A machine integrator wants a standard enclosed gantry palletizing cell for packing lines where people still stack small cartons by hand. It fits each cell to one customer's site: it anchors the cell, joins it to the carton conveyor, sets the stacking pattern and sometimes changes the gripping head. The cell must arrive in pieces that go through a hall door.

Cartons arrive from the rear. Their lids are tucked, not taped. Operators bring stacks of empty pallets and take full ones away at the front with a hand pallet truck. The cell feeds its own pallets between those visits and keeps people away from moving parts. It works two shifts in a dry hall with carton dust. The lowest site has a mezzanine overhead.

| Item | Target or limit |
|---|---|
| Volume | 30 cells a year |
| Cost to build | 55,000 euros at most |
| Carton | 200 × 150 × 75 mm, arriving 855 mm above the floor |
| Load in the grip | 30 kg, for other customers' goods |
| Rate while stacking | at least 8 cartons a minute |
| Pallet | EN 13698-1, 800 × 1200 × 144 mm |
| Finished load | up to 1250 mm high with its pallet |
| Empty pallets held | at least 8 |
| Pallet truck | forks 550 mm across, 85 mm high lowered, 200 mm raised |
| Floor space | 3.2 m wide, 4.8 m deep |
| Headroom | 3.5 m, under the mezzanine's beams |
| Supply | 400 V three-phase, 4.5 kW; air at 6 bar |
| Hall | 10 to 30 °C |
| Safety | ISO 13857 distances; IEC 62046 where pallets pass in or out of the guarded area |

**Design reasoning**

## What the brief asks of the axes

With pallets on rollers 85 mm high, the first carton is set down at 229 mm. A 1250 mm load tops out at 1335 mm, so cartons must pass at about 1385 mm. That is a lift of 1156 mm.

I estimate the moving masses, with 30 kg gripped, at 152 kg on X, 105 kg on Y and 56 kg on the lower column stage. I plan for 4 m/s² at the tool. Two shifts at 8 cartons a minute make about 7,700 cycles a day, so every sliding axis of the gantry runs on ball rails with wipers.

## Fitting pallets, cartons and column into the space

| Choice | Taken | Rejected, and why |
|---|---|---|
| Infeed | crosses above the pallets' path | beside both pallet lines: 2850 + 460 = 3310 mm, over 3200 |
| Column | two-stage telescope | one piece: its top is at 2380 at the lowest point, so 2380 + 1156 = 3536 mm raised, over 3500 |
| Grip | two side blades | suction: tucked lids open |
| X drive | one servo and a cross shaft | a servo on each beam: a second motor, reducer and drive to pay for |
| Pallet lifts and fingers | air cylinders | servos: these moves need only two or three positions |

The load is built on the left. Empty pallets enter at the right front, run back, and cross to the left under the infeed on two chain strands that rise 15 mm between the rollers.

## Frame and bridge

Four 120 mm square posts with 3 mm walls are welded into two side frames. Separate risers bolt on top, so each welded side frame is only 1.6 m high. Two 90 × 180 mm extruded beams join the sides. With all 152 kg on one beam, and only the posts 2550 mm apart counted as supports, the sag is 1490 × 2550³ / (48 × 70,000 × 18.4×10⁶) = 0.4 mm.

The 25 mm cross shaft drives a belt beside each beam. At 4 m/s², with the carriage at its front end, the front belt lags by about 0.5 mm: 23 Nm twists 1373 mm of shaft by 0.010 rad, at a 51 mm radius.

## Does each axis have enough?

| Axis | Needed, before friction | Rated / peak | Drive |
|---|---|---|---|
| X, 1.5 m/s | 152 × 4 = 610 N | 590 / 1750 N | 1 kW, 10:1, belts |
| Y, 1.2 m/s | 105 × 4 = 420 N | 440 / 1300 N | 0.75 kW, 10:1, belt |
| Z, first stage, 0.5 m/s | 1315 N to hold, 1810 N to lift | 2300 / 6000 N | 1.5 kW, 20:1, rack |
| C, 180°/s | 0.65 kgm² × 15.7 rad/s² = 10 Nm | 28 / 50 Nm | 0.2 kW, 50:1 |

X, and Y once friction is added, pass their ratings only while they accelerate.

A belt looped round the first stage moves the second at twice the speed, so the tool reaches 1 m/s. The belt carries 56 × (9.8 + 4) = 770 N in a normal lift and 2250 N at the drive's peak, and may carry 2680 N. The Z brake holds 8 × 20 / 0.038 = 4200 N against 1315 N.

At full reach, an X start loads each carriage block on the column with about 1.5 kN: (44 × 4 × 1.86 + 12 × 4 × 1.1) Nm / 0.13 m, over two blocks. A folded cover stiffens the first stage. It is screwed to the 20 mm spine every 60 mm, except along 840 mm of one side, where the belt's grip needs a gap.

At full speed the bridge brings 171 J to two 130 J dampers. With the carriage at its front end, the front one takes about 127 J of that: (105 × 0.85 + 23.5) × 1.5² / 2. The carriage brings 76 J to one of 87 J.

## Holding a carton without loosening the stack

Only a 3 mm blade with a 1.5 mm rubber facing reaches down beside the carton, so a 7 mm gap in the pattern is enough. A 63 mm cylinder at 4.5 bar gives 1400 N. At a friction of 0.5, two faces hold 1400 N; a brake stop at 20 m/s² asks 30 × 29.8 = 900 N.

The force acts 32.5 mm below the paddle's edge: 1400 × 32.5 / (190 × 3² / 6) = 160 MPa. That is why the blades are S355. The stress returns some 7,700 times a day, so their fatigue life has still to be worked out. Two ties close the loop of the clamping force, and ball rails keep tilt off the piston rod.

For another head, the wrist ends in a 63 mm register with six M8 threads on a 100 mm circle.

## Pallets in, pallets out

The front lanes are 610 mm apart, and the floor plates of their end stops 581 mm, so 550 mm forks pass between them. A pallet on raised forks hangs at 100 mm and must clear the end stops, so these are 93 mm high. They still catch the runner's lowest 8 mm.

Four fingers lift the upper pallets while the lowest runs out. Seven pallets weigh 1720 N; four 50 mm cylinders push 4700 N, less the weight of the lift beams.

## Keeping people out

The rear guard and door are only 1890 mm high, so their outer faces stand 800 mm behind the end of the bridge. The front and side guards reach 2700 mm, where no distance is asked: at 2360 mm they would need 400 mm, but the bridge passes about 40 mm behind the front one's outer face. Cartons enter through a tunnel 120 mm high. Light curtains close the exit and the magazine's mouth. At the exit, two crossed beams let a pallet through but not a person.

## Pieces and how they are made

At 30 a year and this cost, no piece earns a mould or casting pattern.

| Family | Material | Process and what it asks |
|---|---|---|
| Posts, ties, magazine tubes | S235 | sawn, drilled, welded; thin walls take rivet nuts |
| Flanges, gussets, feet | S235 | laser cut, flat |
| Conveyor sides, lane decks | galvanised DX51D | laser cut and folded; inside radius at least the thickness |
| Beams, bridge, second stage, guard bars | 6063-T6 | extruded, sawn, drilled |
| Carriage, spine, head plates | 6061-T6 | milled from plate |
| Wrist spindle, X idler axles | C45 | turned |
| Drive shafts | hardened shaft steel | ground stock, sawn, keyseats milled |
| Panes | polycarbonate | cut from 4 mm sheet |

Bought: servos, reducers, rails, belts, rack, rollers, drum motors, cylinders, cabinet and safety gear. The servo motors are IP65, and the enclosure is bought as IP54, against carton dust. The brush frame where its cables enter doesn't keep that rating, so a sealed entry must replace it before release.

## Cables, assembly and service

One cable chain follows X and one Y; a third rolls over a wheel on the column to the wrist. Floor leads run mostly under covers and decks or beside the lanes, clear of the pallets.

1. Anchor the pallet conveyors.
2. Stand the side frames and bolt on the beams.
3. Fit the X rails, shaft and idlers.
4. Build the column and carriage on the bench, slide them on to the bridge, fit the Y belt, and lift the bridge on to its blocks.
5. Clamp and tension the X belts; fit the head.
6. Add the cabinet, rear guard, infeed, front guards, magazine and side guards; wire the cell and test every stop.

The X and Y belts are open lengths held in clamps, so they change without stripping the axes. Screws at the idlers tension them.

## Check against the brief

| Target | Verdict |
|---|---|
| 30 a year | met: no dedicated moulds or patterns |
| 55,000 euros | not costed: bought parts and shop hours must first be priced; served by one X servo, air cylinders and sawn or laser-cut parts |
| Carton, 855 mm | met: infeed top at 855; jaws open to 185 mm |
| 30 kg | to be tested: grip, drives and brake hold it by calculation, but friction, the blades' fatigue life and the wrist's bearings are unproven |
| 8 a minute | to be tested; farthest bottom carton: 2 × (0.55 + 1.25 + 1.17 + 0.4) = 6.7 s, or 8.9 a minute |
| EN pallet, 1250 mm load | met: load top at 1335 under a 1555 mm exit |
| 8 empties | met: 1237 mm high, 1258 lifted, in a 1920 mm frame |
| Truck | to be tested: by nominal sizes it passes, but with only 7 mm over the stops and 15 mm beside each fork, and loaded forks sag |
| Floor space | met: 2.85 × 4.28 m with the doors shut, which leaves 0.52 m of depth for moving the magazine's curtain |
| Headroom | met: 3297 mm at the top of travel |
| Hall door | to be checked for each site: the bulkiest piece is the magazine frame, 1.13 × 1.48 × 1.85 m; the right guard, 2.52 × 2.57 m, may have to be put together inside |
| Supply | to be tested: motors add up to 4.34 kW, and the 24 V supply can add 0.24, but not all run at once; air met: at 6 bar the lifts get their 4 × 1963 × 0.6 = 4700 N |
| 10 to 30 °C | to be tested: the longest pane grows 0.67 mm in 0.8 mm of room, so its cut size matters; cabinet heat too |
| ISO 13857 | missed at the cabinet: it is 1920 mm high, but its outer face is only 450 mm from the end of the bridge; missed too at the low guard beside it; elsewhere to be tested on each site |
| IEC 62046 | missed at the exit and the magazine's mouth, where the light curtains are too near the head and the stack; otherwise laid out to it, to be tested on each site |

Weak spots:

- The 7 mm over the lane stops needs a flat floor. Each site's must be measured there, and a loaded truck tried before the stops' height is settled.
- The front X dampers have almost nothing in hand with the carriage at its front end. A drive still pushing at its peak adds 1750 × 0.016 = 28 J on X and 1300 × 0.014 = 18 J on Y, which overloads the front X damper and the Y one. Larger dampers must be fitted on both axes.
- Full clamp force may crush light cartons, so the regulator must be set for each product.
- Someone could reach over the cabinet or the low guard beside it toward the bridge. The cabinet needs a guard panel on top, along its left side too, before release; the panel and the guard beside it must reach 2700 mm, where no distance is asked, which adds bars, panes and cost.
- At the exit the head works 190 mm behind the light curtain: a hand at 2 m/s gets there in 0.095 s, but the bridge takes 152 × 1.5 / 1750 = 0.13 s to brake. It would coast if power were cut first, so the safety controller has the drives brake at once and cuts their power 0.3 s later. Before release the curtain and its crossed beams must stand farther forward, between side guards and under a roof, at a distance worked out from the measured stopping time but short of a full pallet waiting on the lanes.
- At the magazine's mouth the stack is only 100 mm behind the light curtain, 0.05 s for a hand, which is sooner than the air lifts can be counted on to stop. Before release this curtain must move forward by the same rule, between side guards. None of these guard and curtain changes is in the model yet: it still has the low guard at its present height, no panel on the cabinet and both light curtains in their present places.
- Sway of the extended column is untested; it must be measured at full reach with 30 kg gripped.
- Adding up the pieces gives about 1400 kg. Lifting plans should use this figure until a cell is weighed.

design.py (build123d, millimetres) builds the pieces and their assembly, and ends with product, the parts list, where each made piece names the folder of its shop programs. Part 1 of 7:

FILE: design.py
"""Enclosed four-axis gantry palletizer with case infeed, pallet magazine and outfeed lanes."""

import math
from collections import defaultdict, namedtuple
from contextlib import contextmanager

from build123d import *


# ---------------------------------------------------------------- sizes


def grid(us, vs):
    return [(u, v) for u in us for v in vs]


def pair(half, middle=0):
    return (middle - half, middle + half)


def row(count, pitch, middle=0):
    return [middle + (k - (count - 1) / 2) * pitch for k in range(count)]


def ring(count, diameter, first=0):
    turns = [math.radians(first + 360 * k / count) for k in range(count)]
    return [(diameter / 2 * math.cos(a), diameter / 2 * math.sin(a)) for a in turns]


PITCH = {4: 0.7, 5: 0.8, 6: 1, 8: 1.25, 10: 1.5, 12: 1.75, 16: 2}  # ISO 261 coarse
CLEAR = {4: 4.5, 5: 5.5, 6: 6.6, 8: 9, 10: 11, 12: 13}  # ISO 273
WIDE = {6: 7.8, 8: 10}  # under a washer or flanged head; they take up +-1.8 and +-2 between threads over a metre apart
EDGE_BREAK = (0.2, 0.5)  # every laser-cut metal blank is deburred by brush before it is bent or coated; its edges are drawn square
WASHER_T = 1.6  # ISO 7089, M6 and M8
BEARINGS = {6002: (15, 20.4, 32, 9), 6004: (20, 27, 42, 12), 16005: (25, 34, 47, 8), 7005: (25, 32, 47, 12)}  # bore, between the rings, outside, width
RIVET_NUT, RIVET_NECK = {5: (7, 12), 6: (9, 14), 8: (11, 17)}, 5  # hole and length; the plain length before the thread
SEAT, PLATE_SEAT, JOURNAL, LEAD_IN = -0.02, 0.02, 0.01, 0.5  # bearing seats are N7 in wheels and H7 in plates, journals k6

# Cell and guards
CELL_W, CELL_D, CELL_H = 2740, 1840, 2700  # ISO 13857 table 2: guards of this height may stand close to the bridge
BAR, PANE_T, PANE_SLOT, PANE_GRIP = 35, 4, 8, 7.6
PEG_D, PEG_L = 8, 17
GUARD_FOOT, EXIT_H, REAR_GUARD_H = 135, 1555, 1890
KICK_Z, WAIST_Z, LINTEL_Z = GUARD_FOOT + BAR / 2, 1060, EXIT_H + BAR / 2
HATCH_X, HATCH_Z, HATCH_SCREWS = 1635, 985, (1080, 1460)  # the guard behind the magazine
NARROW_X, NARROW_W, NARROW_SCREWS = 1280, 315, (400, 1300)
FENCE_Y = 2600  # ISO 13857 table 2: the low rear guard and the door stand 800 from the end of the bridge
REAR_GUARD_X, REAR_RAIL_ZS, DOOR_X, DOOR_GAP = 1377, (605, 1000), 832, 5
DOOR_W = REAR_GUARD_X - DOOR_GAP - DOOR_X
FENCE_POST, FENCE_FOOT_T, CORNER_SCREW_X, RETURN_SCREWS = (40, 60), 6, 2670, (400, 1300, 1800)
CORNER_SCREW_ZS = (KICK_Z, *REAR_RAIL_ZS, REAR_GUARD_H - BAR / 2)
CORNER_POST_AT = (CELL_W - BAR - FENCE_POST[1] / 2, FENCE_Y - BAR - FENCE_POST[0] / 2)
RIGHT_GUARD_YS = (BAR + 4, FENCE_Y - BAR - 4)
HINGE_ZS, HANDLE_Z, LATCH_Z = (450, 1700), 1200, 1450
HINGE_REACH, HINGE_SCREW_ZS = (BAR + DOOR_GAP) / 2, [screw for z in HINGE_ZS for screw in pair(20, z)]
DOOR_HINGE_SCREWS, HANDLE_SCREWS = grid([DOOR_W - BAR / 2], HINGE_SCREW_ZS), grid([BAR / 2], pair(60, HANDLE_Z))
LATCH_SCREWS, DOOR_BOX_Z = pair(18, LATCH_Z), 1250

# Steel frame. A side frame has x toward the middle of the cell, and its posts at y = +-SPAN / 2
POST, POST_WALL, TUBE_WALL, FLANGE_T, RISER_T, WEB_T, GUSSET_T = 120, 3, 2, 12, 10, 8, 5
POST_AT = BAR + POST / 2
SPAN = CELL_D - 2 * POST_AT
FLOOR_T, BASE_T, POST_Z, JACK = 12, 12, 42, 75
BEAM_W, BEAM_H, BEAM_L, BEAM_Z, BEAM_SLOT = 90, 180, 2660, 1785, 48
BEAM_TOP = BEAM_Z + BEAM_H
SLOT_ZS = pair(BEAM_SLOT, BEAM_Z + BEAM_H / 2)
RISER_Z = BEAM_Z - RISER_T - POST
POST_TOP = RISER_Z - 2 * RISER_T
TIE_W, TIE_ZS = 60, (230, 1385)
RISER_BOLTS = grid((110, 340), pair(38))
BEAM_BOLTS = grid((150, 470), pair(25))
EXIT_POST_X, EXIT_POST_W, EXIT_POST_D = 1275, 80, 60
EXIT_POST_BOLTS = grid(pair(62), [5])

TOOL_X, TOOL_Y = 1740, 475
X_RANGE, Y_RANGE, Z_RANGE, C_RANGE = (-1470, 530), (-125, 975), (-505, 245), (-135, 135)  # Z: of each stage
BETWEEN_LINES = {"X": -485, "Y": 400, "C": 90}  # the head leaves the infeed before it can go right down

# Ball rails of sizes 25 and 20, screwed at every fourth or third hole of their 60 grid
Guide = namedtuple("Guide", "rail_w rail_h seat screw block_w block_l height under holes")
GUIDE_25 = Guide(23, 22, 13, 6, 48, 84, 36, 5.5, 35)
GUIDE_20 = Guide(20, 15.5, 7, 5, 42, 69, 28, 6, 32)
X_RAIL_L, X_RAIL_HOLES = 2400, row(10, 240)
Y_RAIL_L, Y_RAIL_HOLES, Y_RAIL_Y = 1470, row(8, 180), TOOL_Y + (sum(Y_RANGE) - CELL_D) / 2
Z_RAIL_L, Z_RAIL_HOLES = 980, row(6, 180)

# AT10 belt drives
BELT_T, PULLEY_D, IDLER_D, PULLEY_W, HUB_L, RING_T = 2.5, 100, 80, 40, 14, 2.5
SHAFT_D, KEY_W, KEY_H, KEY_L, KEY_SEAT = 25, 8, 7, 36, 4  # DIN 6885 A
CLAMP_L, CLAMP_T, CLAMP_HOLES = 78, 12, grid(pair(25), pair(23))  # one clamp for each end of a belt

# Servos and right-angle reducers: 80 flange, 70 spigot, 90 bolt circle, 19 shaft
GEAR_MID, GEAR_L, GEAR_NECK, GEAR_PILOT, GEAR_COLLAR = 55, 110, 200, 50, 118
GEAR_HOLES, MOTOR_HOLES = grid(pair(30), pair(30)), ring(4, 90, 45)
HUB_SEAT, HUB_SCREW, C_HUB_SCREW = 4, (15.5, GEAR_NECK - 30), (11.5, 57)
MOTOR_L, BRAKE_L, ENCODER_L = {"X": 235, "Y": 195, "Z": 255}, 45, 60
SOCKETS, SOCKET_OUT, SOCKET_TURN = grid(pair(14), [32]), 80, {"X": -90, "Y": 90, "Z": 0}

# Buffers (diameter, height). Two take the bridge's 170 J at full speed and load within 16, one the carriage's 75 J within 14; the rails run on that far
X_DAMPER, Y_DAMPER = (40, 35), (34, 30)

# X axis
X_SHAFT_X, X_IDLER_X, X_GEAR_Y = 125, 2630, 1602
X_BELT_Y = SPAN / 2 - BEAM_W / 2 - FLANGE_T - RING_T - PULLEY_W / 2  # from the middle of the cell
X_BELT_Z = BEAM_TOP + GUIDE_25.height - BELT_T
X_SHAFT_Z, X_IDLER_Z = X_BELT_Z - PULLEY_D / 2, X_BELT_Z - IDLER_D / 2
BRACKET_BOLTS = grid(pair(57), pair(BEAM_SLOT))
TENSION_T, TENSION_DROP = 18, 24
PEDESTAL_BOLTS = grid((-55, 0), (-85, -40))
X_STOP_L, X_STOP_H, X_STOP_BOLTS, X_BUFFER, X_SWITCH = 40, 68, grid([10], pair(30)), (-10, 56), (19, 56)
X_CHAIN_Y, X_TRAY_Z, X_TRAY, X_TRAY_ARMS, X_TRAY_SCREW_Y = 1593, 1880, (400, 2500), row(3, 900), 36
CHAIN_W, CHAIN_T, LINK, LINK_SCREWS, X_CHAIN_END = 60, 30, 36, grid([0], pair(15)), -700

# Bridge: its origin is the middle of the beam's underside
BRIDGE_W, BRIDGE_H, BRIDGE_L, END_PLATE_T, CHEEK_T = 90, 135, 1530, 12, 10
BRIDGE_Z = BEAM_TOP + GUIDE_25.height + END_PLATE_T
X_BLOCKS = (-174, 88)
END_PLATE_X = (X_BLOCKS[0] - GUIDE_25.block_l / 2 - 4, X_BLOCKS[1] + GUIDE_25.block_l / 2 + 4)
X_STRIKER_T, X_STRIKER_H, X_STRIKER_SCREWS = 20, 35, grid([0], pair(30))
X_STRIKERS = (END_PLATE_X[0] + X_STRIKER_T / 2, END_PLATE_X[1] - X_STRIKER_T / 2)
BRIDGE_BOLTS, CHEEK_SCREWS, X_CLAMP_XS = grid(pair(25), (692, 716)), (780, 845), pair(40, -132)
Y_RAIL_ZS = pair(42, BRIDGE_H / 2)
Y_RAIL_SCREWS = grid([Y_RAIL_Y + y for y in Y_RAIL_HOLES], Y_RAIL_ZS)
CHEEK_XS = pair((BRIDGE_W - CHEEK_T) / 2)
Y_BELT_Z, Y_DRIVE_Y, Y_IDLER_Y, Y_PULLEY_AT = 187, 820, -812, BRIDGE_W - CHEEK_T - RING_T - HUB_L - PULLEY_W / 2
Y_DRIVE_Z, Y_IDLER_Z = Y_BELT_Z - PULLEY_D / 2, Y_BELT_Z - IDLER_D / 2
NOSE_Y, NOSE_H, NOSE_SCREWS, Y_TENSION_XS = -866, 172, (45, 120), pair(27.5)
Y_STOP_H, Y_BUFFER, Y_SWITCH = 32, (-19, 18), (-50, 18)
Y_STOP_BOLTS = grid(pair(12, Y_BUFFER[0]), [0])
Y_CHAIN_X, Y_CHAIN_R, Y_TRAY_Z, Y_TRAY_BOLTS, Y_CHAIN_END = 166, 135, 103, (-650, -120, 410), 420
X_CHAIN_START, X_CHAIN_BEND, X_CHAIN_Z, X_CHAIN_BOLTS = 18, 292, 214, (652, 694)  # the bend stays inside the guard at the right end of X

# Column, across from its centre: second stage, guide, spine, guide, carriage plate, guide, bridge
ARM, ARM_WALL, ARM_L, ARM_Z, ARM_RAIL_Y = 80, 6, 1022, 1478, 28
SPINE_W, SPINE_T, SPINE_L, SPINE_Z, SPINE_RAIL_Y = 120, 20, 1240, 1715, 47
SPINE_IN = ARM / 2 + GUIDE_20.height
SPINE_OUT, SPINE_MID = SPINE_IN + SPINE_T, SPINE_IN + SPINE_T / 2
PLATE_IN = SPINE_OUT + GUIDE_20.height
PLATE_OUT = PLATE_IN + 15
BRIDGE_OFFSET = PLATE_OUT + GUIDE_20.height + BRIDGE_W / 2
BRIDGE_X = TOOL_X + BRIDGE_OFFSET
X_STOPS = [BRIDGE_X + edge + travel + reach for edge, travel, reach in zip(END_PLATE_X, X_RANGE, pair(X_DAMPER[1] + X_STOP_L / 2))]
X_RAIL_X = sum(X_STOPS) / 2

# Z rack and pinion, module 2, helical, greased: 36 teeth give 240 a turn
PINION_D, PINION_W, PINION_TRAVEL = 76.4, 30, 240
RACK_W, RACK_LINE, RACK_L, RACK_Z = 24, 22, 1000, 680
RACK_SCREWS = grid([0], row(8, 125, RACK_Z))

# Carriage: its origin is on the column's centre, at its lower edge
CARRIAGE_Z, SLEEVE_H, SLEEVE_IN, SLEEVE_OUT, SLEEVE_LEFT = 1990, 390, 96, 106, -54
SLEEVE_MID = (SLEEVE_IN + SLEEVE_OUT) / 2
PLATE_HALF, PLATE_H = 161, BRIDGE_Z + Y_BELT_Z + BELT_T - CARRIAGE_Z  # its top is level with the back of the Y belt
Y_BLOCKS = grid(pair(126), [z + BRIDGE_Z - CARRIAGE_Z for z in Y_RAIL_ZS])
Z_BLOCKS = grid(pair(SPINE_RAIL_Y), (35, 165))
WALL_SCREWS, LID_SCREWS = (12, 90, 180), (25, 195, 365)
Z_DRIVE = (SPINE_OUT + RACK_LINE + PINION_D / 2, 300)
Y_STRIKER_L, Y_STRIKER_W, Y_STRIKER_Z = 68, 50, 178
Y_STRIKER_SCREWS = grid(pair(15), pair(9, Y_STRIKER_Z))
Y_CLAMP_YS, BELT_ARM_SCREWS = pair(40, SLEEVE_MID), grid([(PLATE_IN + PLATE_OUT) / 2], (70, 140))
CHAIN_ARM_SCREWS, Y_CHAIN_START, Z_CHAIN_END = grid((145, 172), [SLEEVE_MID]), 75, (0, 350)

# Drive shafts, from the face of their reducer: start, end, and the keys of reducer and pulleys
X_MIDDLE = CELL_D / 2 - X_GEAR_Y
SHAFTS = {
    "X": (*pair((SPAN - BEAM_W) / 2 - 1, X_MIDDLE), (-GEAR_MID, *pair(X_BELT_Y, X_MIDDLE))),
    "Y": (-GEAR_COLLAR - 7, BRIDGE_W + 2, (-GEAR_MID, Y_PULLEY_AT)),
    "Z": (-GEAR_COLLAR - 7, 2 * SLEEVE_OUT + 2, (-GEAR_MID, SLEEVE_OUT + HUB_L / 2)),
}

# Telescope
ARM_BLOCKS, SPINE_RAIL_Z, ARM_RAIL_Z = grid(pair(ARM_RAIL_Y), (60, 190)), 510, 502
LOOP_THROW = 2  # of the lower pulley's eccentric
# The belt may carry 2680 N. With 30 kg in the head a stop on the brake puts 1600 N in it, and the drive's peak 2250 N
LOOP_D, LOOP_T, LOOP_BELT_W, LOOP_W, LOOP_Y, LOOP_ZS = 50, 2, 20, 26, 82, (18, 1215)
LOOP_TRAVEL = math.pi * (LOOP_D + LOOP_T) / 360  # mm of belt for each degree of its pulleys
GRIP_Y, GRIP_YS, GRIP_L, GRIP_HOLES, ARM_GRIP_Z, CARRIAGE_GRIP_Z = 65, (58, 95), 60, pair(15), 1000, 100
LUG_H, LUG_T, LUG_BUFFERS, LUG_SWITCH, BUFFER_H = 47, 20, grid(pair(12), [39]), (31, 39), 10
LUG_REACH = LUG_T / 2 + BUFFER_H
Y_STOPS = [TOOL_Y - CELL_D / 2 + travel + reach for travel, reach in zip(Y_RANGE, pair(Y_DAMPER[1] + (Y_STRIKER_W + LUG_T) / 2))]
LUG_ZS = (CARRIAGE_Z - Z_RANGE[1] - SPINE_Z - LUG_REACH, CARRIAGE_Z + SLEEVE_H - Z_RANGE[0] - SPINE_Z + LUG_REACH)
COVER_T, COVER_GAP, COVER_ROW = 3, (205, 1045), row(18, 60, 610)
COVER_SCREWS = {"-Y": grid([SPINE_MID], COVER_ROW), "+Y": [(SPINE_MID, z) for z in COVER_ROW if not COVER_GAP[0] < z < COVER_GAP[1]]}
Z_CHAIN_R, MAST_T, MAST_SCREWS = 70, 6, grid((-45, 35), [1150])
Z_CHAIN_AT = (SLEEVE_OUT + CHAIN_T / 2 - Z_CHAIN_R, 1252)

# Wrist, from the lower end of the second stage
WRIST_LOW, WRIST_TOP, WRIST_BEARINGS, WRIST_SCREW_Z, HOSE_WINDOWS = -8, 57, (-6, 22), 14, grid(pair(24), [22])
PLANET_HOLES, PLANET_L, C_MOTOR_HOLES, C_MOTOR_L = ring(4, 58), 78, ring(4, 70, 45), 105
FLANGE_Z, TOOL_BOLTS, TOOL_REGISTER, TOOL_DOWEL = -23, ring(6, 100), 63, [(0, 50)]
SPINDLE_THREAD, SPINDLE_KEYWAY = (25, 1.5, 36, 46), (5, 9.3)  # diameter, pitch, from, to; width, reach from the axis

# Clamp head, from the top of its plate
HEAD_X, HEAD_W, HEAD_T, HEAD_H, HEAD_RIM, HOOD_T, HOOD_H = (-158, 185), 228, 10, 225, 4, 1.5, 175
HOOD_SCREWS, HOSE_HOLE = grid(pair(135), pair(60)), [(-114, -32)]
# Only two thin blades reach down between the cases. The fixed one places the case, and can set it flush with the pallet's rear edge
PADDLE_T, BLADE_T, FACING_T, BLADE_L, BLADE_Z, GRIP_H = 12, 3, 1.5, 190, -285, 55
JAW_GAP, JAW_STROKE, JAW_Z, JAW_BORE, JAW_BODY_L = 185, 50, -175, 63, 99
JAW_FIXED = HEAD_X[1] - BLADE_T - FACING_T
PADDLE_X = JAW_FIXED - JAW_GAP - FACING_T - BLADE_T
BLADE_SCREWS, JAW_SCREWS = grid(row(4, 30), [-200]), grid(pair(28.25), pair(28.25, JAW_Z))  # ISO 21287
HEAD_TIE_T, HEAD_TIE_H, JAW_RAIL_L, JAW_RAIL_HOLES = 10, 80, 200, row(4, 60)
HEAD_TIE_IN, HEAD_TIE_Z, JAW_RAIL_X = HEAD_W / 2 - HEAD_TIE_T, HEAD_TIE_H / 2 - HEAD_H, HEAD_X[0] + JAW_RAIL_L / 2
PADDLE_HALF, JAW_BLOCKS, END_SCREW_ZS = HEAD_TIE_IN - GUIDE_20.height, grid((-122, -51), [0]), pair(29)
WALL_TOP_SCREWS = grid(row(4, 60), [-HEAD_T / 2])
WALL_TIE_SCREWS = grid(pair(HEAD_TIE_IN + HEAD_TIE_T / 2), [HEAD_TIE_Z + z for z in END_SCREW_ZS])
PADDLE_SCREWS = grid(pair(PADDLE_HALF - PADDLE_T / 2), [HEAD_TIE_Z + z for z in END_SCREW_ZS])

# Pallet conveyors, across from the middle of a line
LOAD_X, MAGAZINE_X, PALLET_Y, STACK_Y = 710, 2175, 1030, -833
PALLET_W, PALLET_L, PALLET_H = 800, 1200, 144  # EN 13698-1
CASE_L, CASE_W, CASE_H = 200, 150, 75
# Roller chain ISO 606 06B-1. Each loop joins two 14-tooth sprockets, a whole number of pitches apart, and wraps half of each
CHAIN_PITCH, CHAIN_PIN, CHAIN_H, SPROCKET_D, TRACKS = 9.525, 13.5, 8.2, 34.6, (441, 459)
ROLLER_D, ROLLER_Z, ROLLER_HALF, ROLLER_PITCH, LANE_PITCH = 60, 55, 425, 13 * CHAIN_PITCH, 14 * CHAIN_PITCH
SPINDLE_D, SPINDLE_END, SPINDLE_FLATS, SPINDLE_PLAY, SPINDLE_STUB, SPINDLE_TAP, TORQUE_ARM_T = 15, 12, 10, 0.2, 1.5, 22, 10
SIDE_IN, SIDE_T, BED_H, LANE_H = 474, 2.5, 86, 105
SIDE_OUT, DRUM_STUB = SIDE_IN + SIDE_T, SIDE_T + TORQUE_ARM_T
HEAD_ROLLER_Y = -40
SILL_Y, BED_Y = HEAD_ROLLER_Y + 1.5 * ROLLER_PITCH, HEAD_ROLLER_Y + 8 * ROLLER_PITCH
BED_ROLLERS, BED_L = row(11, ROLLER_PITCH), 1312
LANE_IN, LANE_ROLLERS, DECK_Z = 305, row(10, LANE_PITCH), 77
LANE_END, LANE_STOP_T, LANE_STOP_H = LANE_ROLLERS[-1] + ROLLER_PITCH, 4, 93  # a pallet on a hand truck's raised forks hangs at 100
LANE_Y = HEAD_ROLLER_Y - LANE_END
GEARMOTOR_AT, GEARMOTOR_HOLES, MOTOR_PLATE_BOLTS = (-ROLLER_PITCH, ROLLER_Z + ROLLER_PITCH), grid(pair(28), pair(28)), grid(pair(35), [45])
MOTOR_PLATE_T, MOTOR_TAKE_UP = 4, 3
STRAND_Y, STRAND_HALF, STRAND_Z, STRAND_D, STRAND_GAP, TRANSFER_LIFT = 2.5 * ROLLER_PITCH, 111.5 * CHAIN_PITCH, 49, 43.6, 56, 15  # 17 teeth
STRAND_TRACKS, STRAND_BAR, STRAND_TAKE_UP, YOKE_X, YOKE_Z, YOKE_T = (2, -16), (13, 21), 10, 150, 52, 15
STRAND_GUIDE_X, STRAND_GUIDE_W, STRAND_HUB = 600, 35, (STRAND_TRACKS[1] - STRAND_BAR[0], STRAND_BAR[0] - STRAND_TRACKS[0])
STRAND_SCREWS = grid(row(3, 380, STRAND_GUIDE_X), [STRAND_D / 2 - 10])
YOKE_SCREWS = grid(pair(18, YOKE_X), [YOKE_Z + YOKE_T / 2 - STRAND_Z])
WAITING_Y = PALLET_Y - 15  # the pallet comes across clear of the load bed's stop, and the bed then runs it back against it
PALLET_STOPS, PALLET_EYE_Z, BED_ANCHOR_Y = [(x, y + PALLET_L / 2 + 0.5) for x, y in ((LOAD_X, PALLET_Y), (MAGAZINE_X, WAITING_Y))], 160, 1535
SIDE_FENCE_X, SIDE_FENCE_T, SIDE_FENCE_YS, SIDE_FENCE_SCREWS = PALLET_W / 2 + 0.5, 10, (-4.5 * ROLLER_PITCH, 3.5 * ROLLER_PITCH), grid(pair(50), [120])
DECK_HALF, DECK_T, DECK_SCREWS, FLOOR_DECK_HALF = 244, 3, grid(pair(18, YOKE_X), pair(240)), 110
CABLE_COVER_L, GANGWAY_COVER = 280, ((1197, 1427), (1520, 1842))
TRUNK_COVER, TRACK_COVER = (row(2, CABLE_COVER_L + 1, 914), 1772), (row(3, CABLE_COVER_L + 1, 2120), 70)
MESH_X, MESH_HALF, MESH_WIRE, MESH_H, MESH_SCREW = (-57, 3), (SPAN - POST) / 2, 4, 100, [(-27, 30)]  # the wire tray on the lower left tie

# Case infeed, across from its middle
INFEED_X, INFEED_Y, INFEED_IN, INFEED_Z, CASE_Z = 1660, (120, 2675), 227, (640, 861), 855
INFEED_OUT = INFEED_IN + SIDE_T
CASE_ROLLER_D, CASE_PITCH, CASE_TRACKS = 50, 6 * CHAIN_PITCH, (190, 208)
CASE_ROLLERS, CASE_AXIS_Z = row(25, CASE_PITCH, 860), CASE_Z - CASE_ROLLER_D / 2
FEED_DRUMS, FEED_X, FEED_BELT_T, FEED_CROWN, FEED_TAKE_UP = (1610, 2605), 45, 2, 0.5, 15
FEED_Z = CASE_AXIS_Z - FEED_BELT_T
TAKE_UP_X, TAKE_UP_Y, TAKE_UP_T = INFEED_OUT + 10, 2650, 20
TAKE_UP_SCREWS = grid([TAKE_UP_Y], pair(14, FEED_Z))
SLIDER_SCREW, TUNNEL_SCREWS = (FEED_DRUMS[0] + ROLLER_PITCH, FEED_Z), grid((2400, 2475), [FEED_Z])
NIP_Z, NIP_SCREWS, BULKHEAD_SCREWS = 755, grid((2505, 2645), [772]), grid([FENCE_Y - 25], (670, 730))
TUNNEL_H, TUNNEL_YS = 120, (2375, FENCE_Y - 20)  # ISO 13857: a slot of 120 lies 850 or more from the head
STAND_X, STAND_YS, STAND_SCREWS, INFEED_MOTOR = -150, (290, 1705, 2380), grid(pair(208), pair(20)), (CASE_ROLLERS[22], CASE_AXIS_Z - 12 * CHAIN_PITCH)
GUIDE_YS, GUIDE_Z, GUIDE_SCREW_ZS, EYE_YS = (1575, 2250), 895, (770, 795), [CASE_ROLLERS[k] for k in (3, 9, 17)]
CASE_STOP_Y, CASE_STOP_T, CASE_STOP_ZS, POCKET_HALF = 280, 3, (863, 905), CASE_W / 2 + 6
PICK_Y, COMING_CASES = CASE_STOP_Y + CASE_L / 2, (620, 1010, 1272, 1530, *row(4, 205, 2040))
CASE_FEED, GRIP_X = COMING_CASES[0] - PICK_Y, JAW_FIXED - CASE_W / 2
PICK_AT = Vector(INFEED_X + FEED_X, PICK_Y, CASE_Z)
APPROACH = PICK_AT - Vector(TOOL_X + GRIP_X, TOOL_Y, ARM_Z + FLANGE_Z + BLADE_Z + GRIP_H - CASE_H)  # the fixed blade comes at the case from the side
LAYERS, LAYER_Y, CASE_GAP = 9, -25, 7  # the gap takes a blade
END_COVER_SCREWS, EYE_SCREWS = grid([145], (690, 780)), grid(pair(18), [0])

# Magazine, across from its middle
MAG_TUBE, MAG_POST_X, MAG_POST_YS, MAG_Z = 60, 535, (-1450, -30), (80, 1920)
MAG_Y, MAG_RAIL_L = sum(MAG_POST_YS) / 2, MAG_POST_YS[1] - MAG_POST_YS[0] - MAG_TUBE
MAG_GUARD_L, MAG_GUARD_Z, MAG_WAIST_Z, MAG_SCREWS = 1420, (145, 1895), 945, pair(420)
MAG_SILL_H, MAG_SILL_WALL, BACK_BAR, BACK_BAR_X, BACK_BAR_Y, BACK_BAR_Z = 100, 2.5, 50, 245, -195, 260
SHROUD_L, SHROUD_FOOT, SHROUD_CURTAIN, SHROUD_SCREWS, CURTAIN_L, CURTAIN_Z = 105, 120, -55, grid([14], row(5, 425, sum(MAG_Z) / 2)), 1300, 870
SHROUD_XS, CURTAIN_SCREWS = (-20, MAG_TUBE / 2 + 1), pair(CURTAIN_L / 2 + 15, CURTAIN_Z)

# Destacker, from the middle of the stack. As drawn it is down, with its fingers level with the lowest pallet's opening.
# It rises to LIFT_MID, swings the fingers into the second pallet, lifts the stack, and sets it on the rollers once the lowest has left.
FENCE_X, LIFT_BEAM_OUT, LIFT_BEAM_Z, LIFT_BEAM_HALF, LIFT_T = 412, 496, (235, 355), 500, 4
PIVOT_X, PIVOT_YS, PIVOT_D, FINGER_Z, FINGER_L, FINGER_T = 454, pair(290), 20, 185, 130, 12
CRANK_R, LIFT_YS, LIFT_FOOT_Z, LIFT_MID, LIFT_STROKE = 45, pair(458), 118, 105, 175
CRANK_THROW, PUSH_Z, PUSH_T = CRANK_R * math.sin(math.radians(45)), FINGER_Z + FINGER_T + 1, 6
LIFT_ROD_L, PIVOT_TOP = LIFT_BEAM_Z[1] - LIFT_T - LIFT_FOOT_Z, LIFT_BEAM_Z[1] + 29
LIFT_BORE, LIFT_BODY, LIFT_SCREWS, FLANGE_BEARING_BOLTS = 50, 32, [(-20, -42), (20, 42)], grid([0], pair(35.5))
LIFT_RAIL_Y, SHIM_T, LIFT_BLOCK = LIFT_BEAM_HALF + WEB_T + GUIDE_20.height, 2, [(PIVOT_X, 290)]
UPRIGHT_Y = LIFT_RAIL_Y + SHIM_T
LIFT_RAIL_L, LIFT_RAIL_Z, LIFT_RAIL_HOLES = 260, 378, row(4, 60)
LIFT_RAIL_SCREWS = [(PIVOT_X, LIFT_RAIL_Z + z) for z in LIFT_RAIL_HOLES]
RAM_X, RAM_Y, RAM_Z, RAM_SCREWS, RAM_NOSE_Y = 516, 110, 250, (-110, 10), 75

# Cabinet: its origin is the lower left corner of the face toward the cell
CABINET_W, CABINET_D, CABINET_H, CABINET_AT, PLINTH_H = 800, 400, 1670, (0, 1845, 250), 100
CABINET_FEET, PLINTH_BOLTS = grid((45, 755), (60, 360)), grid((100, 700), (60, 340))
PANEL_Y, PANEL_T, PANEL_BOLTS = 20, 3, grid((70, 730), (270, 1500))
VENT_ZS, RATING_PLATE_Z, ISOLATOR_AT, BEACON_AT = (210, 1540), 360, (300, 1340), (335, 100)
CABLE_ENTRY, GLAND_AT = ((140, 660), (50, 200)), (640, 260)
AIR_UNIT_AT, VALVES_AT = (680, 350), (500, 350)
AIR_SCREWS = [(x + dx, z) for x, z in (AIR_UNIT_AT, VALVES_AT) for dx in pair(50)]
WING_Y, WING_FIXINGS = FENCE_Y - BAR - DOOR_GAP - DOOR_W, [*grid([BAR / 2], HINGE_SCREW_ZS), (185, WAIST_Z)]
WING_NUTS = [(WING_Y + y - CABINET_AT[1], z - CABINET_AT[2]) for y, z in WING_FIXINGS]
SCREEN_AT, SCREEN_SCREWS, PANEL_BOX_AT = (400, 1250), grid(pair(140), pair(85)), (640, 1200)
CABINET_PIN, CABINET_HINGES = (-7, -12), row(4, 460, CABINET_H / 2)  # from the left edge of the door's face
BOX_SCREWS = grid([0], pair(72))
BUTTON_BOX_Z, BUTTON_CABLE, GROMMET_HOLE, MUTING_H, MUTING_Z = 1125, (22, 1010), 12, 290, 265
# IEC 62046: two muting beams at the height of the load cross inside the light curtain; each joins a hood to the one diagonally opposite
MUTING_HOODS = (Pos(135, -105, 0), Pos(1285, -105, 0), Pos(1280, 330, 0) * Rot(0, 0, 180), Pos(162, 330, 0) * Rot(0, 0, 180))
MUTING_T, MUTING_PIVOT = 3, (0, 45)
# Switchgear: width, height, depth, and its places on the mounting plate
GEAR = {
    "Servo drive": (70, 220, 190, [(x, 620) for x in row(4, 90, 260)]),
    "Conveyor inverter": (50, 150, 140, [(x, 950) for x in row(6, 65, 290)]),
    "PLC": (220, 110, 80, [(220, 1400)]),
    "Safety controller": (90, 110, 115, [(420, 1400)]),
    "Power supply": (70, 125, 125, [(560, 1400)]),
    "Breaker block": (220, 90, 75, [(220, 1180)]),
    "Contactor": (45, 85, 95, [(420, 1180), (490, 1180)]),
    "Braking resistor": (60, 240, 35, [(660, 950)]),
    "Terminal block": (240, 60, 50, [(590, 330)]),
}

# ---------------------------------------------------------------- features
# A place across an axis is given in the other two coordinates: (y, z) for X, (x, z) for Y, (x, y) for Z.

WAYS = {"+X": (1, 0, 0), "-X": (-1, 0, 0), "+Y": (0, 1, 0), "-Y": (0, -1, 0), "+Z": (0, 0, 1), "-Z": (0, 0, -1)}
ACROSS = {"X": Plane.YZ, "Y": Plane.XZ, "Z": Plane.XY}
CENTRE = ((0, 0),)
CUT = Mode.SUBTRACT


def point(axis, along, u, v):
    return {"X": (along, u, v), "Y": (u, along, v), "Z": (u, v, along)}[axis]


def facing(way, face, at=CENTRE):
    """Places on a face that looks along way, each with its z pointing out of it."""
    x_dir = (0, 1, 0) if way[1] == "X" else (1, 0, 0)
    return [Plane(point(way[1], face, *p), x_dir, WAYS[way]).location for p in at]


def outline(*corners):
    """A sketch through corners (u, v), or (u, v, radius) where it is rounded."""
    with BuildSketch(mode=Mode.PRIVATE) as sketch:
        Polygon(*[c[:2] for c in corners], align=None)
        for u, v, radius in (c for c in corners if len(c) == 3):
            fillet(sketch.vertices().sort_by_distance((u, v, 0))[0], radius)
    return sketch.sketch


def oblong(us, vs, radius=0):
    corners = [(us[0], vs[0]), (us[1], vs[0]), (us[1], vs[1]), (us[0], vs[1])]
    return outline(*[(*c, radius) if radius else c for c in corners])


def prism(sketch, axis, start, end, mode=Mode.ADD):
    start, end = sorted((start, end))
    placed = sketch.moved(Pos(point(axis, start, 0, 0)) * ACROSS[axis].location)
    extrude(placed, end - start, dir=WAYS["+" + axis], mode=mode)


def block(xs, ys, zs, mode=Mode.ADD):
    with Locations(tuple(sum(span) / 2 for span in (xs, ys, zs))):
        Box(*(abs(b - a) for a, b in (xs, ys, zs)), mode=mode)


def boss(d, axis, start, end, at=CENTRE, mode=Mode.ADD):
    with Locations(*facing("+" + axis, (start + end) / 2, at)):
        Cylinder(d / 2, abs(end - start), mode=mode)


def holes(d, axis, start, end, at=CENTRE):
    boss(d, axis, start, end, at, CUT)


def turned(profile, places=(Location(),), mode=Mode.ADD):
    """A half section (radius, z), revolved about the z of each place."""
    with BuildPart(mode=Mode.PRIVATE) as solid:
        revolve(outline(*profile).moved(Plane.XZ.location), Axis.Z)
    with Locations(*places):
        add(solid.part, mode=mode)


def blind(d, way, face, depth, at=CENTRE):
    """Drilled holes that end in the drill's point."""
    turned([(0, 0), (d / 2, 0), (d / 2, -depth), (0, -depth - 0.3 * d)], facing(way, face, at), CUT)


def tapped(m, way, face, depth, at=CENTRE):
    """Blind threads, drilled three pitches deeper."""
    core, floor = m - PITCH[m], -depth - 3 * PITCH[m]
    turned([(0, 0), (m / 2, 0), (m / 2, -depth), (core / 2, -depth), (core / 2, floor), (0, floor - 0.3 * core)], facing(way, face, at), CUT)


def countersunk(m, way, face, through, at):
    """Clearance holes for ISO 10642 heads."""
    head, shank = 1.12 * m, CLEAR[m] / 2
    turned([(0, 0), (head, 0), (shank, shank - head), (shank, -through), (0, -through)], facing(way, face, at), CUT)


def folded(line, t, axis, start, end):
    """Sheet along a middle line across the axis, bent to an inside radius of its thickness (a quarter more from 3 mm)."""
    radius = t if t < 3 else 1.25 * t
    runs = [(Vector(b) - Vector(a)).normalized() for a, b in zip(line, line[1:])]
    sides = {1: [], -1: []}
    for corner, before, after in zip(line, [runs[0], *runs], [*runs, runs[-1]]):
        mitre = Vector(-before.Y - after.Y, before.X + after.X) * (t / 2 / (1 + before.dot(after)))
        turn = before.cross(after).Z
        for side, corners in sides.items():
            p = Vector(corner) + mitre * side
            corners.append((p.X, p.Y) if abs(turn) < 1e-6 else (p.X, p.Y, radius if turn * side > 0 else radius + t))
    prism(outline(*sides[-1], *reversed(sides[1])), axis, start, end)


def box_tube(w, h, wall, axis, start, end):
    """EN 10219 hollow section."""
    prism(oblong(pair(w / 2), pair(h / 2), 2 * wall), axis, start, end)
    prism(oblong(pair(w / 2 - wall), pair(h / 2 - wall), wall), axis, start, end, CUT)


def beam_section(w, h, wall, slots):
    """Heavy extrusion with 10 mm T-slots in both sides, and thick flanges that take threads."""
    with BuildSketch(mode=Mode.PRIVATE) as section:
        RectangleRounded(w, h, 3)
        RectangleRounded(w - 2 * wall, h - 2 * FLANGE_T, 3, mode=CUT)
        with Locations(*grid(pair(w / 2 - 9), slots)):
            Rectangle(18, 32)
        with Locations(*grid(pair(w / 2 - 2.5), slots)):
            Rectangle(5, 10, mode=CUT)
        with Locations(*grid(pair(w / 2 - 9.5), slots)):
            RectangleRounded(9, 20, 1, mode=CUT)
    return section.sketch


def wrap(first, second, grow):
    """The sketch that a band encloses round two wheels (u, v, diameter)."""
    (a, ra), (b, rb) = [(Vector(u, v), d / 2 + grow) for u, v, d in (first, second)]
    along = (b - a).normalized()
    lean = math.degrees(math.acos((ra - rb) / (b - a).length))
    left, right = along.rotate(Axis.Z, lean), along.rotate(Axis.Z, -lean)
    with BuildSketch(mode=Mode.PRIVATE) as sketch:
        with BuildLine():
            ThreePointArc(a + left * ra, a - along * ra, a + right * ra)
            Line(a + right * ra, b + right * rb)
            ThreePointArc(b + right * rb, b + along * rb, b + left * rb)
            Line(b + left * rb, a + left * ra)
        make_face()
    return sketch.sketch


def slots(d, axis, start, end, at, reach):
    """reach: from the middle of a slot to the centre of either end."""
    du, dv = reach
    for u, v in at:
        prism(wrap((u - du, v - dv, d), (u + du, v + dv, d), 0), axis, start, end, CUT)


def band(first, second, t, axis, width):
    """An endless belt or roller chain; its teeth or links are left out"""
    with BuildPart() as part:
        prism(wrap(first, second, t), axis, *pair(width / 2))
        prism(wrap(first, second, 0), axis, *pair(width / 2), CUT)
    return part.part


def spacer(outside, bore, length):
    with BuildPart() as part:
        boss(outside, "Z", 0, length)
        holes(bore, "Z", 0, length)
    return part.part


def around(centres, pattern):
    return [(u + du, v + dv) for u, v in centres for du, dv in pattern]


def block_holes(guide, centres=CENTRE):
    return around(centres, grid(pair(guide.holes / 2), pair(guide.holes / 2)))


def threads(m, way, face, depth, at=CENTRE, male=False, pitch=None):
    """The threads of a bought unit, as the product lists them."""
    return [{"male": male, "d": m, "pitch": pitch or PITCH[m], "from": tuple(p.position), "to": tuple((p * Pos(0, 0, -depth)).position)} for p in facing(way, face, at)]


# ---------------------------------------------------------------- standard parts


def hexagon(flats):
    with BuildSketch(mode=Mode.PRIVATE) as sketch:
        RegularPolygon(flats / 2, 6, major_radius=False)
    return sketch.sketch


def cap_screw(m, length):
    head, key = {4: (7, 3), 5: (8.5, 4), 6: (10, 5), 8: (13, 6), 10: (16, 8)}[m]
    with BuildPart() as part:
        boss(m, "Z", -length, 0)
        boss(head, "Z", 0, m)
        prism(hexagon(key), "Z", m / 2, m, CUT)
    return part.part


def button_screw(m, length):
    head, key = {5: (9.5, 3), 6: (10.5, 4), 8: (14, 5)}[m]
    with BuildPart() as part:
        turned([(0, -length), (m / 2, -length), (m / 2, 0), (head / 2, 0), (head / 2, 0.15 * m), (0.42 * m, 0.55 * m), (0, 0.55 * m)])
        prism(hexagon(key), "Z", 0.2 * m, m, CUT)
    return part.part


def flange_screw(length):
    """ISO 7380-2 M8."""
    with BuildPart() as part:
        add(button_screw(8, length))
        boss(17.8, "Z", 0, 1.5)
    return part.part


def sunk_screw(m, length):
    with BuildPart() as part:
        turned([(0, -length), (m / 2, -length), (m / 2, -0.62 * m), (1.12 * m, 0), (0, 0)])
        prism(hexagon({5: 3, 6: 4, 8: 5}[m]), "Z", -0.4 * m, 0, CUT)
    return part.part


def hex_bolt(m, length):
    flats, height = {6: (10, 4), 8: (13, 5.3), 10: (16, 6.4), 12: (18, 7.5)}[m]
    with BuildPart() as part:
        boss(m, "Z", -length, 0)
        prism(hexagon(flats), "Z", 0, height)
    return part.part


def set_screw(m, length):
    with BuildPart() as part:
        boss(m, "Z", -length, 0)
        prism(hexagon(m / 2), "Z", -m / 2, 0, CUT)
    return part.part


def hex_nut(m):
    flats, height = {6: (10, 5.2), 8: (13, 6.8), 16: (24, 14.8)}[m]
    with BuildPart() as part:
        prism(hexagon(flats), "Z", 0, height)
        holes(m, "Z", 0, height)
    return part.part


def slot_nut(m):
    """Its origin is on the face of the profile, over the slot's 5 mm lips."""
    with BuildPart() as part:
        block(pair(9), pair(9), (-13, -5))
        holes(m, "Z", -13, -5)
    return part.part


def bearing_ring(size, outer):
    bore, between, outside, width = BEARINGS[size]
    return spacer(outside, between + 0.1, width) if outer else spacer(between, bore, width)


def thrust_ring(size, outer):
    bore, between, outside, width = BEARINGS[size]
    rim, land = (outside / 2, between / 2 + 0.04) if outer else (bore / 2, between / 2)
    low, high = pair(width / 5 + 0.02 * outer, width / 2)
    with BuildPart() as part:  # the row of balls is a ridge on the inner ring
        turned([(rim, 0), (land, 0), (land, low), (land + 3, low), (land + 3, high), (land, high), (land, width), (rim, width)])
    return part.part


def make_washer_m10():
    return spacer(20, 10.5, 2)


def make_washer_m6():
    return spacer(12, 6.4, WASHER_T)


def make_idler_washer():
    return spacer(25, 10.5, RING_T)


def rivet_nut(m):
    """Flush with the face z = 0. Its thin head, and the bulge that setting makes behind the wall, are left out"""
    d, length = RIVET_NUT[m]
    with BuildPart() as part:
        turned([(m / 2 + 0.2, 0), (d / 2, 0), (d / 2, -length), (m / 2, -length), (m / 2, -RIVET_NECK), (m / 2 + 0.2, -RIVET_NECK)])
    return part.part


def make_rivet_nut_m5():
    return rivet_nut(5)


def make_rivet_nut_m6():
    return rivet_nut(6)


def make_rivet_nut_m8():
    return rivet_nut(8)


def make_rail_pin():
    with BuildPart() as part:
        boss(PEG_D - 0.2, "Z", 0, 70)
        chamfer(part.edges().filter_by(GeomType.CIRCLE), LEAD_IN)
    return part.part


def make_tool_dowel():
    with BuildPart() as part:
        boss(6, "Z", 0, 20)
    return part.part


def make_key():
    with BuildPart() as part:
        prism(key_outline(), "Z", SHAFT_D / 2 - KEY_SEAT, SHAFT_D / 2 - KEY_SEAT + KEY_H)
    return part.part


def key_outline(at=0):
    with BuildSketch(mode=Mode.PRIVATE) as sketch:
        with Locations((0, at)):
            SlotOverall(KEY_L, KEY_W, rotation=90)
    return sketch.sketch


# ---------------------------------------------------------------- steel frame and beams


def gear_screws(name):
    _, height, _, places = GEAR[name]
    return around(places, grid([0], pair(height / 2 + 9)))


def magazine_rail_nuts(z):
    return [(6, "+X", MAG_TUBE / 2, grid(MAG_SCREWS, [z]))]


def between_sides(m, at):
    return [(m, "+X", INFEED_IN, at), (m, "-X", -INFEED_IN, at)]


# Walls too thin for a thread take rivet nuts. For each piece: size, the way that the face looks, the face, and the places on it
SIDE_GUARD_NUTS = (6, "-X", -POST / 2, grid([0], (KICK_Z, WAIST_Z)))
MESH_NUT = around([(0, TIE_ZS[0] + POST / 2)], MESH_SCREW)
INFEED_NUTS = END_COVER_SCREWS + TAKE_UP_SCREWS + grid(GUIDE_YS, GUIDE_SCREW_ZS)
RIVET_NUTS = {
    "Front left post": [SIDE_GUARD_NUTS, (6, "-Y", -POST / 2, [(0, LINTEL_Z), *around([(0, BUTTON_BOX_Z)], BOX_SCREWS)]), (6, "+X", POST / 2, grid([-28], CURTAIN_SCREWS)), (6, "+Y", POST / 2, MESH_NUT)],
    "Front right post": [SIDE_GUARD_NUTS, (6, "+Y", POST / 2, grid([0], (HATCH_Z + BAR / 2, EXIT_H - BAR / 2, LINTEL_Z)))],
    "Rear left post": [SIDE_GUARD_NUTS, (6, "-Y", -POST / 2, MESH_NUT)],
    "Rear right post": [SIDE_GUARD_NUTS],
    "Side tie": [(6, "-X", -TIE_W / 2, CENTRE)],
    "Hinge post": [(6, "+Y", FENCE_POST[1] / 2, grid([(FENCE_POST[0] - BAR) / 2], HINGE_SCREW_ZS))],
    "Corner post": [
        (6, "+Y", FENCE_POST[0] / 2, grid([CORNER_SCREW_X - CORNER_POST_AT[0]], CORNER_SCREW_ZS)),
        (6, "+X", FENCE_POST[1] / 2, grid([RIGHT_GUARD_YS[1] - BAR / 2 - CORNER_POST_AT[1]], RETURN_SCREWS)),
    ],
    "Riser tie": [(6, "-X", -POST / 2, CENTRE), (8, "+Z", POST / 2, around([(X_SHAFT_X - POST_AT, X_GEAR_Y - CELL_D / 2)], PEDESTAL_BOLTS))],
    "Exit post": [
        (6, "-Y", -EXIT_POST_D / 2, [(0, LINTEL_Z), *grid([NARROW_X + BAR / 2 - EXIT_POST_X], NARROW_SCREWS)]),
        (6, "-X", -EXIT_POST_W / 2, grid([2], CURTAIN_SCREWS)),
    ],
    "Tray arm": [(6, "+Z", 0, [(0, X_TRAY_SCREW_Y)])],
    "Bed drive side": [(6, "+X", SIDE_T, around([(GEARMOTOR_AT[0], 0)], MOTOR_PLATE_BOLTS))],
    "Infeed right side": [(6, "+X", SIDE_T, INFEED_NUTS)],
    "Infeed left side": [(6, "-X", -SIDE_T, INFEED_NUTS + grid(EYE_YS, GUIDE_SCREW_ZS))],
    "Slider bed": between_sides(8, [SLIDER_SCREW]) + between_sides(6, TUNNEL_SCREWS),
    "Nip guard": between_sides(6, NIP_SCREWS),
    "Infeed bulkhead": between_sides(6, BULKHEAD_SCREWS),
    "Stand arm": [(6, "+Z", 20, STAND_SCREWS)],
    "Magazine front post": [(6, "+X", MAG_TUBE / 2, around([(-MAG_TUBE / 2, 0)], SHROUD_SCREWS))],
    "Magazine rear post": [(6, "+Y", MAG_TUBE / 2, grid([(MAG_TUBE - BAR) / 2], HATCH_SCREWS))],
    "Magazine top rail": magazine_rail_nuts(MAG_GUARD_Z[1] - BAR / 2 - MAG_Z[1] + MAG_TUBE / 2),
    "Magazine waist rail": magazine_rail_nuts(0),
    "Magazine sill": magazine_rail_nuts(MAG_GUARD_Z[0] + BAR / 2 - MAG_Z[0] - MAG_SILL_H / 2),
    "Mounting plate": [(5, "+Y", PANEL_T, [at for name in GEAR for at in gear_screws(name)])],
}


def nut_holes(name):
    for m, way, face, at in RIVET_NUTS[name]:
        holes(RIVET_NUT[m][0], way[1], face, face - RIVET_NECK * sum(WAYS[way]), at)


def nutted_tube(name, *section):
    with BuildPart() as part:
        box_tube(*section)
        nut_holes(name)
    return part.part


def post(name):
    """A corner post. The side guard is screwed to its -x face."""
    return nutted_tube(name, POST, POST, POST_WALL, "Z", POST_Z, POST_TOP)


def make_front_left_post():
    with BuildPart() as part:
        add(post("Front left post"))
        holes(GROMMET_HOLE, "Y", *pair(POST / 2), [BUTTON_CABLE])
    return part.part


def make_front_right_post():
    return post("Front right post")


def make_rear_left_post():
    return post("Rear left post")


def make_rear_right_post():
    return post("Rear right post")


def make_side_tie():
    return nutted_tube("Side tie", TIE_W, POST, TUBE_WALL, "Y", *pair((SPAN - POST) / 2))


def make_wire_tray():
    with BuildPart() as part:
        (left, right), floor = MESH_X, MESH_WIRE / 2
        with BuildPart(mode=Mode.PRIVATE) as hoop:
            with BuildLine(Plane.XZ) as line:
                FilletPolyline((left, MESH_H), (left, floor), (right, floor), (right, MESH_H), radius=8)
            with BuildSketch(Plane(line.line @ 0, z_dir=line.line % 0)) as section:
                Circle(MESH_WIRE / 2)
            sweep(section.sketch, line.line)
        with Locations(*grid([0], row(14, 100))):
            add(hoop.part)
        runs = [*grid((left + 3, right - 3), (MESH_H / 2, MESH_H - 4)), *grid(pair(15, (left + right) / 2), [MESH_WIRE + 1])]
        boss(MESH_WIRE, "Y", *pair(MESH_HALF), runs)
        for side in (-1, 1):
            prism(oblong(MESH_X, (0, 40), 4), "Y", side * (MESH_HALF - 2), side * MESH_HALF)  # end plates
        holes(CLEAR[6], "Y", *pair(MESH_HALF), MESH_SCREW)
    return part.part


def floor_plate(*rear_corners):
    with BuildPart() as part:
        prism(outline((-150, -108, 4), (98, -108, 4), (98, 108, 4), *rear_corners), "Z", 0, FLOOR_T)
        holes(10, "Z", 0, FLOOR_T, [(-JACK, -JACK), (JACK, JACK)])
        holes(14, "Z", 0, FLOOR_T, grid([-122], pair(60)))  # for M12 floor anchors
    return part.part


def make_floor_plate():
    return floor_plate((-150, 108, 4))


def make_long_floor_plate():
    """Under the front right post; a foot of the magazine stands on it too"""
    return floor_plate((-15, 108, 4), (-15, 175, 4), (-150, 175, 4))


def make_base_plate():
    with BuildPart() as part:
        prism(oblong(pair(93), pair(93), 6), "Z", -BASE_T, 0)
        holes(CLEAR[10], "Z", -BASE_T, 0, [(-JACK, -JACK), (JACK, JACK)])
        holes(12, "Z", -BASE_T, 0, [(-JACK, JACK), (JACK, -JACK)])  # jack screws
    return part.part


def flange(reach, d, bolts):
    with BuildPart() as part:
        prism(oblong((-POST / 2, reach), pair(POST / 2), 4), "Z", 0, RISER_T)
        holes(d, "Z", 0, RISER_T, bolts)
    return part.part


def make_post_flange():
    return flange(380, 10, RISER_BOLTS)


def make_riser_lower_flange():
    return flange(380, CLEAR[10], RISER_BOLTS)


def make_riser_upper_flange():
    return flange(500, CLEAR[8], BEAM_BOLTS)


def make_post_gusset():
    with BuildPart() as part:
        prism(outline((0, 0), (0, -480), (30, -480), (105, -150, 150), (250, -12), (250, 0)), "Y", *pair(GUSSET_T / 2))
    return part.part


def make_riser_web():
    with BuildPart() as part:
        prism(outline((0, 0), (310, 0), (310, 15), (390, POST - 10), (390, POST), (0, POST)), "Y", *pair(GUSSET_T / 2))
    return part.part


def make_riser_tie():
    return nutted_tube("Riser tie", POST, POST, POST_WALL, "Y", *pair((SPAN + POST) / 2 - POST_WALL))


def make_riser_cap():
    with BuildPart() as part:
        prism(oblong(pair(POST / 2 - 1), pair(POST / 2 - 1), 7), "Y", *pair(POST_WALL / 2))
    return part.part

def make_x_beam():
    with BuildPart() as part:
        middle = CELL_W / 2
        prism(beam_section(BEAM_W, BEAM_H, 5, pair(BEAM_SLOT)), "X", *pair(BEAM_L / 2))
        top, bottom = (BEAM_H / 2 - FLANGE_T, BEAM_H / 2), (-BEAM_H / 2, FLANGE_T - BEAM_H / 2)
        holes(6, "Z", *top, [(X_RAIL_X - middle + x, 0) for x in X_RAIL_HOLES])
        holes(8, "Z", *top, [(x - middle + side * u, v) for x, side in zip(X_STOPS, (1, -1)) for u, v in X_STOP_BOLTS])
        holes(8, "Z", *bottom, [(side * (middle - POST_AT - x), y) for side in (-1, 1) for x, y in BEAM_BOLTS])
        holes(8, "Z", *bottom, around([(EXIT_POST_X - middle, BAR + EXIT_POST_D / 2 - POST_AT)], EXIT_POST_BOLTS))
    return part.part


def make_exit_post():
    return nutted_tube("Exit post", EXIT_POST_W, EXIT_POST_D, TUBE_WALL, "Z", WEB_T, BEAM_Z - WEB_T)


def make_exit_post_plate():
    with BuildPart() as part:
        prism(oblong(pair(78), (-EXIT_POST_D / 2, EXIT_POST_D / 2 + 10), 4), "Z", 0, WEB_T)
        holes(CLEAR[8], "Z", 0, WEB_T, EXIT_POST_BOLTS)
    return part.part


def make_exit_shroud():
    with BuildPart() as part:
        folded([(52, -59), (1, -59), (1, -5)], 2, "Z", 180, EXIT_H - 2)
        holes(CLEAR[6], "X", 0, 2, grid([-28], CURTAIN_SCREWS))
    return part.part


# ---------------------------------------------------------------- guides, pulleys, servos


def rail_section(guide, play=0):
    w, h = guide.rail_w / 2 + play, guide.rail_h
    side = [(w, 0), (w, h - 9 + play), (w - 2.5, h - 7.5 + play), (w - 2.5, h - 5 - play), (w, h - 3.5 - play), (w, h + play)]
    return outline(*side, *[(-u, v) for u, v in reversed(side)])


def rail(guide, length, screws):
    with BuildPart() as part:
        prism(rail_section(guide), "X", *pair(length / 2))
        holes(CLEAR[guide.screw], "Z", 0, guide.seat, grid(screws, [0]))
        holes(1.9 * guide.screw, "Z", guide.seat, guide.rail_h, grid(screws, [0]))
    return part.part


def guide_block(guide):
    """Its origin lies on the foot of its rail."""
    with BuildPart() as part:
        block(pair(guide.block_l / 2 - 11), pair(guide.block_w / 2), (guide.under, guide.height))
        block(pair(guide.block_l / 2), pair(guide.block_w / 2 - 0.5), (guide.under, guide.height - 1))  # return caps and wipers
        prism(rail_section(guide, 0.04), "X", *pair(guide.block_l / 2), CUT)
        holes(guide.screw, "Z", guide.height - 9, guide.height, block_holes(guide))
    return part.part


def make_x_rail():
    return rail(GUIDE_25, X_RAIL_L, X_RAIL_HOLES)


def make_y_rail():
    return rail(GUIDE_20, Y_RAIL_L, Y_RAIL_HOLES)


def make_z_rail():
    return rail(GUIDE_20, Z_RAIL_L, Z_RAIL_HOLES)


def make_clamp_rail():
    return rail(GUIDE_20, JAW_RAIL_L, JAW_RAIL_HOLES)


def make_guide_block_25():
    return guide_block(GUIDE_25)


def make_guide_block_20():
    return guide_block(GUIDE_20)


def keyed_bore(start, end):
    holes(SHAFT_D + 0.03, "Y", start, end)
    block(pair(KEY_W / 2 + 0.02), (start, end), (0, SHAFT_D / 2 + 3.3), CUT)


def toothed_pulley(d, teeth, width, rim):
    """Along y, with two flanges, and a hub on the +y side."""
    with BuildPart() as part:
        boss(d, "Y", *pair(width / 2))
        holes(5, "Y", *pair(width / 2), ring(teeth, d, 180 / teeth))
        for side in (-1, 1):
            boss(d + 2 * rim, "Y", side * (width / 2 - 2), side * width / 2)
        boss(45, "Y", width / 2, width / 2 + HUB_L)
        keyed_bore(-width / 2, width / 2 + HUB_L)
        holes(6, "X", 0, 23, [((width + HUB_L) / 2, 0)])
    return part.part


def make_pulley_32():
    return toothed_pulley(PULLEY_D, 32, PULLEY_W, 4)


def make_z_pinion():
    """It is drawn at its pitch circle"""
    with BuildPart() as part:
        boss(PINION_D - 0.2, "Y", *pair(PINION_W / 2))
        boss(45, "Y", PINION_W / 2, PINION_W / 2 + HUB_L)
        keyed_bore(-PINION_W / 2, PINION_W / 2 + HUB_L)
        holes(6, "X", 0, 23, [((PINION_W + HUB_L) / 2, 0)])
    return part.part


def make_z_rack():
    """It is drawn to its pitch line"""
    with BuildPart() as part:
        block((0, RACK_LINE), pair(RACK_W / 2), pair(RACK_L / 2, RACK_Z))
        holes(8, "X", 0, 13, RACK_SCREWS)
    return part.part


def bearing_seat(way, face, through, at):
    """The seat of a drive shaft's bearing, with a lead-in, and a shoulder for the outer ring."""
    _, _, outside, width = BEARINGS[16005]
    seat = (outside + PLATE_SEAT) / 2
    turned([(0, 0), (seat + LEAD_IN, 0), (seat, -LEAD_IN), (seat, -width), (outside / 2 - 2.5, -width), (outside / 2 - 2.5, -through), (0, -through)], facing(way, face, at), CUT)


def shaft_spacer(length):
    """Between a pulley and its bearing, whose inner ring is pressed up to it."""
    return spacer(32, SHAFT_D + 0.4, length)


def make_support_ring():
    return shaft_spacer(RING_T)


def make_z_shaft_spacer():
    return shaft_spacer(SLEEVE_IN - PINION_W / 2 - HUB_L)


def drive_shaft(start, end, keys):
    """Ground shafting along y, measured from the face of its reducer."""
    with BuildPart() as part:
        boss(SHAFT_D + JOURNAL, "Y", start, end)
        chamfer(part.edges().filter_by(GeomType.CIRCLE), LEAD_IN)
        for y in keys:
            prism(key_outline(y), "Z", SHAFT_D / 2 - KEY_SEAT, SHAFT_D, CUT)
    return part.part


def make_cross_shaft():
    return drive_shaft(*SHAFTS["X"])


def make_y_shaft():
    return drive_shaft(*SHAFTS["Y"])


def make_z_shaft():
    return drive_shaft(*SHAFTS["Z"])


def plain_wheel(d, width, bearing, rim):
    """A belt wheel along z, with a bearing seat and its lead-in at each end; rim: the height of its flanges."""
    seat, depth, end = (BEARINGS[bearing][2] + SEAT) / 2, BEARINGS[bearing][3], width / 2
    half = [(seat - 2.5, end - depth), (seat, end - depth), (seat, end - 0.5), (seat + 0.5, end), (d / 2 + rim - 0.5, end), (d / 2 + rim, end - 0.5)]
    if rim:
        half += [(d / 2 + rim, end - 2), (d / 2, end - 2)]
    with BuildPart() as part:
        turned([*half, *[(r, -z) for r, z in reversed(half)]])
    return part.part


def make_idler():
    return plain_wheel(IDLER_D, PULLEY_W, 6004, 4)


def make_telescope_pulley():
    return plain_wheel(LOOP_D, LOOP_W, 6002, 3)


def axle_sleeve(d, bore, length):
    with BuildPart() as part:
        boss(d + JOURNAL, "Z", *pair(length / 2))
        chamfer(part.edges().filter_by(GeomType.CIRCLE), LEAD_IN)
        holes(bore, "Z", *pair(length / 2))
    return part.part


def make_idler_axle():
    return axle_sleeve(20, 10.2, PULLEY_W)


def make_telescope_axle():
    return axle_sleeve(15, 10.2, LOOP_W)


def belt_clamp(belt_w, d):
    """The belt's teeth lie in its grooves; d: its screw holes."""
    with BuildPart() as part:
        channel = pair(belt_w / 2 + 0.5)
        block(pair(CLAMP_L / 2), pair(30), (0, CLAMP_T))
        block(pair(CLAMP_L / 2), channel, (0, BELT_T), CUT)
        holes(4, "Y", *channel, grid(row(8, 10), [BELT_T]))
        holes(d, "Z", 0, CLAMP_T, CLAMP_HOLES)
    return part.part


def make_belt_clamp():
    return belt_clamp(32, CLEAR[6])


def make_y_belt_clamp():
    return belt_clamp(25, 6)
